Hand-over after the visit to a laboratory distributor

They want a 2 ml snap-lid microcentrifuge tube under their own label, for research and hospital benches. It is used once and thrown away, and it is sold by the bag at the cheap end, so cost per tube matters most. Volume is 100 million a year.

**Use**
- Holds 2.0 ml below the shut lid, with marks every 0.5 ml true to 3%. The sample must be visible, and a pipette must reach the bottom.
- A gloved thumb opens it with at most 30 N and shuts it with at most 50 N, about 20 times. The lid must not get lost.
- Fingers holding the shut tube must not touch the mouth.
- Users write on the lid and the side, and some draw samples through the lid with a hollow needle.

**What it fits**
- Rotor holes of 11.0 mm and rack holes of 11.6 mm. It hangs in them, with 37.8 to 39.4 mm below the hole's top face.
- Neighbouring tubes stand 13.5 mm apart one way and 22 mm the other.
- Height when shut: 43 mm at most, for adapters.

**What it endures**
- 25,000 x g in 45° fixed-angle rotors, tip at 95 mm radius, with samples up to 1.2 g/ml. In some rotors the hole's floor carries the tip; in others the tube hangs.
- Freezing at -80 °C.
- Ten minutes at 100 °C, full and shut, without popping open.
- Steam sterilising at 121 °C for 20 minutes, lid open.
- Wiping with 70% ethanol and bleach.
- Nothing may leach into the sample.

Empty mass: 1.5 g at most, as they pay for freight and waste by weight.

# The design

**What spinning and boiling ask**

1. **Spin load.** I allow 1.3 g for the tube and 2.4 g for the sample. At 25,000 x g the pull along a 45° hole is 0.0037 kg × 245,000 m/s² × 0.71 = 640 N. The wall is strained hardest where the barrel meets the tip. On the outer side there, about 23 mm of liquid stands along the radius, in a mean field of 0.85 of the full one: 1,200 × 245,000 × 0.85 × 0.023 = 5.7 MPa.

2. **Boiling load.** A full tube keeps about 0.26 ml of air, and I estimate that closing pumps in 0.12 ml more. At 100 °C that air reaches (0.38/0.26) × (373/293) = 1.9 bar. Steam adds 1 bar and the atmosphere takes 1 bar off. I design for 2 bar, which lifts the lid with 0.2 MPa × 67.5 mm² = 13.5 N.

**One moulding or several**

3. **Tube and lid are one piece.** A screw cap needs a second moulding, an assembly line and two hands, and it can be lost. A separate tethered lid still needs joining 100 million times a year. One injection shot, with the lid lying open beside the mouth, needs no joining.

4. **The material is natural medical polypropylene (PP).** It survives 121 °C, resists ethanol and bleach, and folds as a thin film. Polycarbonate is clearer but cracks in such a fold, and polystyrene softens below 100 °C. There is no gasket, pigment or slip agent, so the sample touches only PP.

**Getting 2 ml into an 11 mm hole**

5. **The barrel is 10.8 mm under the collar and 10.54 mm at the foot.** The raised 2.0 ml ring is the widest point in the hole, at 10.88 mm. Seat to tip is 38.0 mm.

6. **The wall tapers from 0.95 mm at the foot to 0.75 mm under the collar.** With 0.95 mm all the way up, only 1.98 ml fits below the plug. With 0.75 mm all the way down, the foot reaches 5.7 × 4.52/0.75 = 34 MPa, over PP's yield of 33. As drawn, the foot bears 5.7 × 4.32/0.95 = 26 MPa.

7. **The tip is a bullet 8 mm long with a rounded point.** A 16 mm cone would gather a pellet better but holds 0.3 to 0.4 ml less, depending on how blunt its point is. The 1.4 mm of spare hanging length gives back only 0.09 ml.

8. **Marks stand at true volumes in the tapered bore and are read at their upper edges.** The 2.0 ml ring is about 0.8 mm below the plug. A matt writing patch covers 160° of the back.

**Hanging by a stepped collar**

9. **The collar is 12 mm across at the rim.** The lid's skirt must pass over it and still clear a neighbour at 13.5 mm. A 13 mm rim with the same skirt would need a lid of 14.4 mm. Without the skirt, fingers reach the rim.

10. **Below the skirt the collar steps out to 13.2 mm.** On an 11.0 mm hole, a plain 12 mm ring would bear only 570 N of the 640 N. Notched underneath to cool faster, it would bear 300 N, or about 12,000 x g. The wider ring has about 40 mm² there, so 640 N presses it with 16 MPa. A 0.5 mm lead-in leaves 22 mm² and 29 MPa, under PP's 33. The barrel's wall just below, 24 mm² in section, bears 27 MPa. A flat keeps the ring 0.3 mm clear of the hook's barb. The ring is up to 2.0 mm thick and cools more slowly than the barrel, but the bead seals about 1 mm below it, on the thin wall.

**Sealing without a gasket**

11. **A hollow plug 4 mm deep seals with a bead near its free end.** The bead is 9.42 mm in a bore of 9.27 mm, so 0.15 mm of squeeze makes a tight ring. A lid sealing flat on the rim would lose contact as soon as pressure lifted it.

12. **A ridge of 9.16 mm, 2.6 mm below the rim, keeps the bead in when the PP is hot and soft.** The bead passes it with 0.27 mm of interference. A bevel and a slow funnel lead the bead down to it.

**A lid that stays on and lets go by thumb**

13. **The hinge is two films 0.3 mm thick with a cross bar between them.** Each film folds a quarter turn at a mean radius of 0.5 mm, so its skin stretches 0.15/0.5 = 30%. One film of the same 0.8 mm length would take the whole half turn at 59%.

14. **Two slots free a tongue in the lid behind the hinge.** The tongue gives, and the plug centres itself in the bore.

15. **A hook opposite the hinge catches 0.3 mm under a lug on the collar.** The catching faces slope 20°, so lifting the stepped thumb tab frees them. The skirt stiffens the lid's nose against the thumb.

16. **The lid plate is 1.2 mm thick, thinned to 0.6 mm over a 2.2 mm spot for the needle.** Rings only 0.08 mm deep surround the spot, so a pen writes across them. The top is frosted.

**Making 100 million a year**

- At a 10 s cycle and 6,000 hours, one cavity gives 2.16 million tubes a year. That calls for 47 cavities, so one 64-cavity tool serves. It still does at 13.8 s, should the thick collar slow the cooling.
- Everything draws along the tube's axis, with no slides. A window through the lid's nose lets steel form the barb's catching face.
- The barrel has 0.25° of draft outside, which is little. The cavity is polished there, and the tube shrinks away from it. The 0.05 mm marks come free after 0.05/tan 0.25° = 11.5 mm of stroke.
- The ridge is 1.5% of the bore and strips off the core pin once the cavity has left. The bead's undercut is 4%. It strips warm, after the plug's inner pin has drawn back.
- The gate is at the tip, in a dimple 0.15 mm deep that keeps its stub off the rotor's floor.
- The lid fills through the hinge and packs less than the tube. The bead's steel is cut small and opened up after the first shots. Bead and bore are each held within 0.03 mm.
- There are no bought parts.

**From tool to bench**

1. Mould with the lid open, cool and eject in a clean room.
2. Inspect by camera; spin and boil samples of each lot.
3. Bag with the lids open.
4. The user folds the lid over and presses its middle until it meets the rim.

**Check against the brief**

- 2.0 ml below the shut lid: met, with about 0.05 ml to spare.
- Marks within 3%: met as drawn; moulded tubes to be tested.
- Visible sample, pipette to the bottom: met; the barrel is clear and its bore is at least 8.6 mm down to the tip.
- Holes of 11.0 and 11.6 mm: met, at 10.88 mm. The collar bears 1.08 and 0.78 mm a side when centred; pushed aside in the larger hole, it keeps 0.18 mm even at the flat for the hook. A 0.5 mm lead-in takes 0.5 mm off each side; pushed aside in the larger hole, the collar then rests partly on that slope.
- Hanging length: met, 38.0 mm.
- Pitch: met, 13.4 mm across and 19.3 mm along. With only 0.1 mm between lids, tubes that lean in their holes can touch.
- Height shut: met, 41.8 mm.
- Mass: met, 1.3 g.
- 25,000 x g with the tip carried: to be tested; the foot stands at 0.8 of yield. The 30,000 x g listed in the program would take it to about 0.95, and is to be tested too.
- 25,000 x g hanging: to be tested, in holes with a lead-in too. There the collar bears 29 MPa and the wall below it 27, against a yield of 33.
- Opening under 30 N: to be tested; estimated at 22 to 25 N, though a rougher estimate runs up to 36 N, over the limit. So the change to the hook that boiling calls for must also bring that upper figure within 30 N, by its catching slope and depth. As drawn, the nose works near 0.8 of yield while the lid is opened.
- Shutting under 50 N: to be tested; estimated at 43 to 46 N, and over 50 N if friction is high. The slopes on which the barb rides over the lug and the bead over the ridge, and the bead's squeeze in the bore, must be reworked until both peaks keep to 50 N with that friction too and the bead still seals. Pressed over the hook alone, the hinge side may stay up by about 0.6 mm, with the bead still sealing.
- Twenty openings: to be tested.
- Lid kept on: to be tested with those openings, as the films alone hold the open lid.
- Fingers off the mouth: met; the skirt hangs 0.9 mm over the rim except at the hinge, where the arm is in the way.
- Writing and needle: surfaces provided; to be tested.
- Boiling shut: missed, as the hold isn't sure. I estimate 12 to 16 N of it when hot, depending on friction, against 13.5 N, before creep. This is the thinnest margin. A lid that pops can scald, so before release the hook must be changed to hold harder when hot, still open within 30 N and shut within 50 N, and pass a full ten-minute boil. How steeply and how deeply it should catch, and how stiff the nose stays at 100 °C, has to be worked out. The model doesn't have this change yet.
- -80 °C, and 121 °C open: to be tested.
- Ethanol and bleach: met by the choice of resin. Leaching: to be tested.
- Cost: not costed. Resin, machine time, tool, inspection and bagging have to be priced per tube before release.

design.py (build123d, millimetres) builds the pieces and their assembly, and ends with product, the parts list, where each made piece names the folder of its shop programs. Its other words: bodies: what moves as one, the first standing still; joints: a tree, each at 0 in the pose drawn; holds_by: the pair that keeps a setting, or hand, or load; flexible: thin and springy; stops: copies that meet at the end of a range; order: each copy with the way it comes from, and how far; show: about six seconds of the product at work; stands: false if it is held, hung or bolted down; set: formed after fitting; tube: a soft hose that may be pinched shut; flexes: a piece that bends as the hinge; bends: pressed aside as the other moves; yearly: how many are made in a year; spec: the ratings, loads, sizes and flows of such a product; turn: leaves its place by turning.

FILE: design.py
"""2 ml snap-lid microcentrifuge tube.

It is ONE polypropylene moulding, shot with the lid lying open. Tube, Hinge and Lid are its three
regions, drawn apart only so that the lid can swing; nothing is joined or assembled.
"""
from math import acos, atan2, cos, hypot, pi, radians, sin, sqrt, tan

from build123d import *


# Barrel and bullet tip: standard face "tube 2", for rack holes to 11.6 and rotor holes of 11.0
RIM_Z, BARREL_D = 40.6, 10.8
BARREL_DRAFT, DRAFT = 0.25, 1  # on the polished barrel and on the sides of small features
WALL, TOP_WALL = 0.95, 0.75  # thickest at foot and tip, where the spun sample presses most
TIP_L, POINT_R = 8, 2.2
DIMPLE_D, DIMPLE_H = 1.2, 0.15  # keeps the gate's stub off the rotor's floor

# Collar, which steps out below the lid's skirt so that the tube can hang by it at full speed
COLLAR_D, COLLAR_H, RIM_R, CORNER_R = 12, 2.6, 0.2, 0.1
SEAT_D, SHOULDER_H = 13.2, 0.3
SEAT_Z = RIM_Z - COLLAR_H
TAPER = tan(radians(BARREL_DRAFT))
BORE_TAPER = TAPER + (WALL - TOP_WALL) / (SEAT_Z - TIP_L)
FOOT_R = BARREL_D / 2 - TAPER * (SEAT_Z - TIP_L)

# Mouth: a bevel, then a slow funnel down to the ridge behind which the plug's bead snaps
MOUTH_D, THROAT_D, LEAD_H = 10.5, 9.5, 0.8
RIDGE, RIDGE_DEPTH, RIDGE_LAND, RIDGE_BACK = 0.07, 2.6, 0.1, 0.1

# Graduations (ml, degrees round the barrel, height) and the frosted writing patch
# Each is read at its upper edge, and stands where that volume fills the drafted bore
MARKS = ((0.5, 60, 1), (1.0, 90, 1), (1.5, 60, 1), (2.0, 360, 1.5))  # the lowest is like the 1.5 ml bar
MARK_PROUD = 0.05
PATCH_Z, PATCH_SPAN, PATCH_PROUD = (12.5, 33), 160, 0.02
RAMP = 0.07  # both are engraved in the cavity, and slip out of it on their sloping edges

# Living hinge: two films, each folding a quarter turn, and the stiff cross bar between them
STRAP_W, FILM_T, LOOP_R, HINGE_X = 3.2, 0.3, 0.35, 8.9
BAR_W, BAR_H, BAR_SIDE, BAR_R, BAR_LAND = 0.45, 0.4, 80, 0.12, 0.7
FILM_L = BAR_LAND + pi * (LOOP_R + FILM_T / 2)
FILM_Z = RIM_Z - BAR_LAND - 2 * LOOP_R
PIVOT = (HINGE_X + FILM_L / 2, 0, (RIM_Z + FILM_Z) / 2)
ARM_RIB, ARM_NOSE, ROOT_L, ROOT_R = 0.8, 0.5, 0.25, 0.5  # the films blend into arm and tongue
SWING = 279  # folded right back, the lid's nose meets the barrel

# Lid
LID_D, LID_T, EDGE_R, LID_DRAFT = 13.4, 1.2, 0.6, 3  # top and skirt are frosted for writing, and drafted for that texture
FLAT_X, CROWN = 5, 0.4
SKIRT_H, SKIRT_T, SKIRT_R, SKIRT_BORE = 0.9, 1.3, 0.2, COLLAR_D + 0.2
NOSE_X, NOSE_W, NOSE_R = -9.7, 5.4, 1.5
HEEL_X, HEEL_W, HEEL_R = 8.5, 6.4, 0.9
SLOT_X, SLOT_W = 5.4, 0.7
RINGS, RING_R, RING_DEPTH = (9.1, 6.4, 3.8), 0.3, 0.08  # shallow, so that a pen writes across them
DISH_D, SPOT_D = 5.4, 2.2
SPOT_T = 0.6  # what a needle has to pierce

# Plug, whose bead sits at its springy end and is larger than the bore by SQUEEZE
PLUG_H, PLUG_D, PLUG_T, PLUG_DRAFT, PLUG_ROOT = 4, 9.1, 0.6, 0.5, 0.25
SQUEEZE, BEAD_RAMP, BEAD_LAND, BEAD_LEAD, LIP_D = 0.15, 0.25, 0.1, 0.25, 9.1

# Thumb tab with its hook, and the window through which the barb is moulded
HOOK_X, HOOK_W, HOOK_H, HOOK_T, HOOK_R, GRIP_STEPS = -8.4, 4.4, 2.3, 0.9, 0.6, 3
WINDOW_X, WINDOW_W = -6.2, 3

# Lug and barb, whose faces slope so that a thumb can shut and part them
LUG_X, LUG_W, LUG_LAND = -7, 2.6, 0.1
CATCH, BARB_LAND, PLAY = 0.3, 0.1, 0.15
CATCH_SLOPE, LEAD_SLOPE, BARB_SLOPE = tan(radians(20)), tan(radians(22)), tan(radians(35))
BARB_X, BARB_Z = LUG_X + CATCH, FILM_Z - RIM_Z - CATCH * CATCH_SLOPE - PLAY


def radius(z):
    """The barrel's outside radius at height z."""
    return FOOT_R + TAPER * (z - TIP_L)


def bore_radius(z):
    """The barrel's inside radius at height z."""
    return FOOT_R - WALL + BORE_TAPER * (z - TIP_L)


def prism(width, widest, *points, blends=()):
    """An outline in x and z, rounded at blends, whose two sides are drafted away from the height widest."""
    with BuildPart() as solid:
        with BuildSketch(Plane.XZ) as outline:
            with BuildLine():
                Polyline(*points, close=True)
            make_face()
            for corner in blends:
                fillet(outline.vertices().sort_by_distance(corner)[0], ROOT_R)
        extrude(amount=width, both=True)
        with BuildSketch(Plane.YZ):
            reach = width / 2 / tan(radians(DRAFT))
            Polygon((width / 2, widest), (0, widest + reach), (-width / 2, widest), (0, widest - reach), align=None)
        extrude(amount=LID_D, both=True, mode=Mode.INTERSECT)
    return solid.part


def bullet(inset, wall):
    """A solid of revolution: the tip, inset from the outside, then the points of wall up to the rim."""
    run, rise = FOOT_R - POINT_R, TIP_L - sqrt(POINT_R ** 2 - (DIMPLE_D / 2) ** 2)
    ogive = (run ** 2 + rise ** 2) / (2 * run) + POINT_R - inset
    foot = Vector(FOOT_R - inset, TIP_L)
    centre = foot - (ogive, 0)
    point = Vector(0, TIP_L - sqrt((ogive - POINT_R) ** 2 - centre.X ** 2))
    blend, end = point + (point - centre).normalized() * POINT_R, point - (0, POINT_R)
    with BuildPart() as solid:
        with BuildSketch(Plane.XZ):
            with BuildLine():
                RadiusArc(end, blend, -POINT_R)
                RadiusArc(blend, foot, -ogive)
                Polyline(foot, *wall, (0, RIM_Z), end)
            make_face()
        revolve(axis=Axis.Z)
    return solid.part


def bore():
    """The room inside the tube."""
    crest = RIM_Z - RIDGE_DEPTH
    top = crest - RIDGE_LAND - RIDGE_BACK
    ridge = bore_radius(top) - RIDGE
    return bullet(WALL, [(bore_radius(top), top), (ridge, crest - RIDGE_LAND), (ridge, crest),
                         (THROAT_D / 2, RIM_Z - LEAD_H), (MOUTH_D / 2, RIM_Z)])


def level(ml):
    """The height to which that volume fills the bore."""
    in_tip = bore().split(Plane.XY.offset(TIP_L), Keep.BOTTOM).volume
    foot = bore_radius(TIP_L)
    return TIP_L + ((foot ** 3 + 3 * BORE_TAPER * (1000 * ml - in_tip) / pi) ** (1 / 3) - foot) / BORE_TAPER


def relief(low, high, span, facing, proud):
    """A raised strip on the barrel, span degrees wide about the bearing facing."""
    corners = ((low - RAMP, -proud), (low + RAMP, proud), (high - RAMP, proud), (high + RAMP, -proud))
    with BuildPart() as strip:
        with BuildSketch(Plane.XZ.rotated((0, 0, facing - span / 2))):
            Polygon(*[(radius(z) + out, z) for z, out in corners], align=None)
        revolve(axis=Axis.Z, revolution_arc=span)
    return strip.part


def make_tube():
    """Its origin is the point of the tip."""
    root, lean = (BARREL_D - WALL) / 2, tan(radians(DRAFT))
    top, under = RIM_Z - RIM_R, FILM_Z - CATCH
    film_under, film_root = FILM_Z - FILM_T, HINGE_X - ROOT_L

    def collar(z, across=COLLAR_D):  # widest on the parting line
        return across / 2 - abs(z - FILM_Z) * lean, z

    edge = collar(SEAT_Z, SEAT_D)[0]
    with BuildPart() as tube:
        add(bullet(0, [(radius(RIM_Z), RIM_Z)]))
        # collar, with a flat that clears the hook
        with BuildPart() as ring:
            with BuildSketch(Plane.XZ):
                Polygon((root, SEAT_Z), collar(SEAT_Z, SEAT_D), collar(FILM_Z, SEAT_D), collar(FILM_Z + SHOULDER_H),
                        collar(RIM_Z), (root, RIM_Z), align=None)
            revolve(axis=Axis.Z)
            fillet(ring.edges().group_by(Axis.Z)[-1].sort_by(SortBy.RADIUS)[-1], RIM_R)
            split(bisect_by=Plane((BARB_X + 2 * PLAY, 0, FILM_Z), z_dir=(1, 0, lean)))
        corners = tube.edges().filter_by(GeomType.CIRCLE).filter_by_position(Axis.Z, SEAT_Z - CORNER_R, SEAT_Z + CORNER_R)
        fillet(corners.filter_by(lambda e: e.radius < edge - RIM_R), CORNER_R)
        # hinge arm
        roots = (film_root, film_under), (film_root, FILM_Z)
        add(prism(STRAP_W, FILM_Z, (root, SEAT_Z), (edge, SEAT_Z), (film_root - ARM_NOSE, film_under - ARM_NOSE / 2),
                  roots[0], (HINGE_X, film_under), (HINGE_X, FILM_Z), roots[1],
                  (film_root - ARM_NOSE, FILM_Z + ARM_NOSE), (collar(top)[0] - CORNER_R, top), (root, top), blends=roots))
        # hollow under the arm, between two ribs
        add(prism(STRAP_W - 2 * ARM_RIB, SEAT_Z, (edge, SEAT_Z), (HINGE_X, SEAT_Z), (HINGE_X, film_under),
                  (SEAT_D / 2, film_under)), mode=Mode.SUBTRACT)
        # lug for the hook
        add(prism(LUG_W, FILM_Z, (-root, top), (LUG_X + (top - FILM_Z - LUG_LAND) * LEAD_SLOPE, top),
                  (LUG_X, FILM_Z + LUG_LAND), (LUG_X, FILM_Z),
                  (LUG_X + (FILM_Z - under) / CATCH_SLOPE, under), (-root, under)))
        # graduations at the front, writing patch at the back
        for ml, span, height in MARKS:
            add(relief(level(ml) - height, level(ml), span, -90, MARK_PROUD))
        add(relief(*PATCH_Z, PATCH_SPAN, 90, PATCH_PROUD))
        add(bore(), mode=Mode.SUBTRACT)
        # gate dimple
        Cone(DIMPLE_D / 2 + DIMPLE_H, DIMPLE_D / 2 - DIMPLE_H, 2 * DIMPLE_H, mode=Mode.SUBTRACT)
    return tube.part


def make_hinge(folded=True):
    """The films and their bar, folded or flat as moulded. Its origin is the middle of the bar's foot."""
    with BuildPart() as hinge:
        with BuildSketch(Plane.XZ) as section:
            if folded:
                with Locations((0, LOOP_R)):
                    SlotCenterToCenter(BAR_LAND, 2 * (LOOP_R + FILM_T))
                    SlotCenterToCenter(BAR_LAND, 2 * LOOP_R, mode=Mode.SUBTRACT)
                split(bisect_by=Plane.ZX.offset(LOOP_R), keep=Keep.BOTTOM)
            else:
                Rectangle(FILM_L, FILM_T, align=(Align.CENTER, Align.MAX))
            Trapezoid(BAR_W, BAR_H, BAR_SIDE, align=(Align.CENTER, Align.MIN))
            fillet(section.vertices().filter_by(lambda v: abs(v.X) < (BAR_W + BAR_R) / 2), BAR_R)
        extrude(amount=STRAP_W / 2, both=True)
    return hinge.part


def lid_outline(inset):
    """A disc that runs out along its tangents to the nose and the heel."""
    def tangent(x, y):
        turn = acos(LID_D / 2 / hypot(x, y))
        angle = atan2(y, x) + (turn if x > 0 else -turn)
        return LID_D / 2 * cos(angle), LID_D / 2 * sin(angle)

    nose, heel = (NOSE_X, NOSE_W / 2), (HEEL_X, HEEL_W / 2)
    with BuildSketch() as outline:
        with BuildLine():
            Polyline((NOSE_X, 0), nose, tangent(*nose))
            RadiusArc(tangent(*nose), tangent(*heel), LID_D / 2)
            Polyline(tangent(*heel), heel, (HEEL_X, 0))
            mirror(about=Plane.XZ)
        make_face()
        fillet(outline.vertices().group_by(Axis.X)[0], NOSE_R)
        fillet(outline.vertices().group_by(Axis.X)[-1], HEEL_R)
        if inset:
            offset(amount=-inset)
    return outline.sketch


def lid_slab(height, inset=0):
    """The lid's outline, drawn up or down with draft: outside faces lean in, inset ones out."""
    lean = abs(height) * tan(radians(LID_DRAFT))
    with BuildPart() as slab:
        loft([lid_outline(inset), Pos(0, 0, height) * lid_outline(inset - lean if inset else lean)], ruled=True)
    return slab.part


def window():
    """The opening through the lid's nose, down to the barb's catching face."""
    floor, back = BARB_Z + (CATCH + PLAY) * CATCH_SLOPE, NOSE_X + HOOK_T
    lean, knee = LID_T * tan(radians(LID_DRAFT)), (back - (HOOK_X - NOSE_X) * floor / HOOK_H, floor)
    return prism(WINDOW_W, LID_T, (WINDOW_X + lean, LID_T), (WINDOW_X, 0), (BARB_X, BARB_Z), (LUG_X - PLAY, floor),
                 knee, (back, 0), (back - lean, LID_T), blends=[knee])


def dish():
    """The hollow in the plug's ceiling, which thins the piercing spot."""
    with BuildPart() as hollow:
        Cone(DISH_D / 2, SPOT_D / 2, LID_T - SPOT_T, align=(Align.CENTER, Align.CENTER, Align.MIN))
    return hollow.part


def make_lid():
    """Its origin is the middle of the face that lands on the rim."""
    run, drop = (HOOK_X - NOSE_X) / GRIP_STEPS, HOOK_H / GRIP_STEPS
    steps = [(NOSE_X + run * (k + x), -drop * (k + z)) for k in range(GRIP_STEPS) for x, z in ((0.1, 0.5), (1, 1))]
    cheek, plug, lean = WINDOW_X - SKIRT_R, PLUG_D / 2, tan(radians(PLUG_DRAFT))
    bead = bore_radius(RIM_Z - PLUG_H + BEAD_LEAD) + SQUEEZE / 2
    neck = PLUG_H - BEAD_LEAD - BEAD_LAND - BEAD_RAMP
    with BuildPart() as lid:
        # plate, flat in the middle and falling toward both ends
        add(lid_slab(LID_T))
        with BuildSketch(Plane.XZ):
            with BuildLine():
                nose = TangentArc((-FLAT_X, LID_T), (NOSE_X, LID_T - CROWN), tangent=(-1, 0))
                heel = TangentArc((FLAT_X, LID_T), (HEEL_X, LID_T - CROWN), tangent=(1, 0))
                Line(nose @ 0, heel @ 0)
                Polyline(nose @ 1, (NOSE_X, -LID_T), (HEEL_X, -LID_T), heel @ 1)
            make_face()
        extrude(amount=LID_D, both=True, mode=Mode.INTERSECT)
        # rounded top edge; the lines across the crown stay as they are
        upper = lid.edges().filter_by(lambda e: e.bounding_box().min.Z > CROWN)
        fillet(upper.filter_by(lambda e: e.bounding_box().size.Y < LID_D / 2), EDGE_R)
        # skirt, which stiffens the nose against the thumb and thins where it covers the collar
        add(lid_slab(-SKIRT_H))
        with BuildPart(mode=Mode.SUBTRACT) as recess:
            add(lid_slab(-SKIRT_H, SKIRT_T))
            split(bisect_by=Plane((cheek, 0, 0), z_dir=(-BARB_Z, 0, BARB_X - cheek)))  # ends flush with the hook
            ceiling, uprights = recess.edges().group_by(Axis.Z)[-1], recess.edges().group_by(Axis.X)[1]
            fillet(ceiling + uprights, SKIRT_R)
        with BuildPart(mode=Mode.SUBTRACT) as seat:
            Cone(SKIRT_BORE / 2 + SKIRT_H * tan(radians(LID_DRAFT)), SKIRT_BORE / 2, SKIRT_H,
                 align=(Align.CENTER, Align.CENTER, Align.MAX))
            fillet(seat.edges().sort_by(Axis.Z)[-1], SKIRT_R)
        # hook with its barb, its window, and the stepped face for the thumb
        with BuildPart() as hook:
            add(prism(HOOK_W, 0, (NOSE_X, 0), (NOSE_X, -HOOK_H),
                      (BARB_X - (HOOK_H + BARB_Z - BARB_LAND) * BARB_SLOPE, -HOOK_H),
                      (BARB_X, BARB_Z - BARB_LAND), (BARB_X, BARB_Z), (cheek, 0)))
            fillet(hook.edges().filter_by(Axis.X).group_by(Axis.Z)[0], HOOK_R)
            add(lid_slab(-HOOK_H), mode=Mode.INTERSECT)
        add(window(), mode=Mode.SUBTRACT)
        add(prism(LID_D, 0, (NOSE_X, 0), *steps, (NOSE_X, -HOOK_H)), mode=Mode.SUBTRACT)
        # rings in the flat top, round the piercing spot
        with Locations((0, 0, LID_T + RING_R - RING_DEPTH)):
            for d in RINGS:
                Torus(d / 2, RING_R, mode=Mode.SUBTRACT)
        add(dish(), mode=Mode.SUBTRACT)
        # tongue between two slots, thinning to the film
        root, film_root = heel @ 0.5, (HINGE_X - ROOT_L, FILM_T)
        with BuildSketch():
            with Locations((HINGE_X, 0)):
                Rectangle(2 * (HINGE_X - root.X), STRAP_W + SLOT_W)
                with GridLocations(0, STRAP_W + SLOT_W, 1, 2):
                    SlotOverall(2 * (HINGE_X - SLOT_X), SLOT_W)
        extrude(amount=LID_T, both=True, taper=-DRAFT, mode=Mode.SUBTRACT)
        add(prism(STRAP_W, 0, (FLAT_X, 0), (HINGE_X, 0), (HINGE_X, FILM_T), film_root,
                  (film_root[0] - ARM_NOSE, FILM_T + ARM_NOSE), root, blends=[film_root]))
        # plug with its sealing bead
        with BuildSketch(Plane.XZ):
            Polygon((plug, -2 * PLUG_ROOT), (plug + PLUG_ROOT, 0),
                    (plug - PLUG_T - PLUG_ROOT, 0), (plug - PLUG_T, -PLUG_ROOT),
                    (plug - PLUG_T + PLUG_H * lean, -PLUG_H), (LIP_D / 2, -PLUG_H),
                    (bead, BEAD_LEAD - PLUG_H), (bead, -neck - BEAD_RAMP), (plug - neck * lean, -neck), align=None)
        revolve(axis=Axis.Z)
    return lid.part


HINGE_SHUT = Pos(HINGE_X + LOOP_R, 0, PIVOT[2]) * Rot(0, -90, 0)
LID_SHUT = Pos(0, 0, RIM_Z)

if __name__ == "__main__":
    assembly = Compound(children=[
        Location() * make_tube(),  # Tube-1
        HINGE_SHUT * make_hinge(),  # Hinge-1
        LID_SHUT * make_lid(),  # Lid-1
    ])

RESIN = {"material": "PP medical"}
THUMB = [(NOSE_X + HOOK_X) / 2, 0, RIM_Z - HOOK_H / 2]
BOILING = 2  # bar, from steam and trapped air in a full tube at 100 C; the hot hook isn't yet sure to hold it
product = {
    "name": "2 ml snap-lid microcentrifuge tube",
    "yearly": 100_000_000,
    "stands": False,
    # one moulding, listed as three pieces with no join between them
    "pieces": {"Tube": {"folder": "tube", "finish": "clear", **RESIN},
               "Hinge": {"folder": "hinge", "finish": "clear", "flexible": True, "set": True, **RESIN},
               "Lid": {"folder": "lid", "finish": "#dfe5ec frosted plastic", "flexible": True, **RESIN}},
    "bodies": {"tube": ["Tube-1", "Hinge-1"], "lid": ["Lid-1"]},
    # the hinge has no fixed axis: its two films let the plug centre itself
    "joints": [{"name": "lid", "type": "hinge", "on": "tube", "moves": "lid", "at": PIVOT, "axis": [0, 1, 0],
                "range": [0, SWING], "flexes": "Hinge-1", "holds_by": ["Lid-1", "Tube-1"]}],  # holds only when shut
    "stops": [{"joint": "lid", "at": angle, "between": ["Lid-1", "Tube-1"]} for angle in (0, SWING)],
    "bends": [["Lid-1", "Tube-1"]],  # plug and hook give; so do the bore and the lug, by less
    # nothing is put in: the melt fills the regions in this order, and the lid is then folded shut
    "order": [{"put": ["Tube-1"]},
              {"put": ["Hinge-1"], "from": [1, 0, 0], "travel": 5},
              {"put": ["Lid-1"], "turn": {"at": PIVOT, "axis": [0, 1, 0], "angle": 180}, "from": [1, 0, 0], "travel": 5}],
    "show": [{"move": {"lid": 25}, "seconds": 1}, {"move": {"lid": 150}, "seconds": 1.5},
             {"move": {"lid": 25}, "seconds": 2}, {"move": {"lid": 0}, "seconds": 1.5}],
    "spec": {
        "mates": [["Tube-1", "tube 2"]],
        "wetted": ["Tube-1", "Lid-1"], "meets": ["water", "ethanol", "bleach", "autoclave"],
        "range_c": [-86, 121],  # 100 shut, 121 only with the lid open
        "rcf": 30000,  # in a close rotor hole whose floor carries the tip; hanging by the collar, 25,000
        "bar": BOILING, "grams": 1.3, "size": [HINGE_X + LOOP_R + FILM_T - NOSE_X, LID_D, RIM_Z + LID_T],
        "loads": [{"in": "Tube-1", "bar": BOILING}],
        "flows": [{"of": "water", "bar": BOILING, "in": [0, 0, RIM_Z + 5], "out": [0, 0, TIP_L],
                   "open": {"lid": 135}, "shut": {"lid": 0}, "bore": 8}],
        "acts": [
            {"act": "snap cap open", "joint": "lid", "from": 0, "to": 135, "grip": "Lid-1", "at": THUMB,
             "hold": "Tube-1", "by": [["Lid-1", "Tube-1"]], "source": "worked",
             "curve": [[0, 0], [0.5, 7], [1, 22], [1.5, 7], [3.5, 7], [4, 12], [5, 7], [12, 1], [16, -0.1], [110, 0],
                       [135, 0.1]]},
            {"act": "snap cap close", "joint": "lid", "from": 135, "to": 0, "grip": "Lid-1", "at": [0, 0, RIM_Z + LID_T],
             "hold": "Tube-1", "by": [["Lid-1", "Tube-1"]], "source": "worked",
             "curve": [[135, -0.2], [110, 0], [16, 0.3], [12, 4], [8, 18], [6, 24], [5, 38], [4, 17], [3, 33], [1, 43],
                       [0.7, 33], [0, 31]]},
            {"act": "tube from hole", "mate": "tube 2 hole", "grip": "Tube-1", "at": [0, -SEAT_D / 2, FILM_Z],
             "by": ["weight"], "source": "worked", "curve": [[0, 0.03], [SEAT_Z, 0.03]]}]},
}
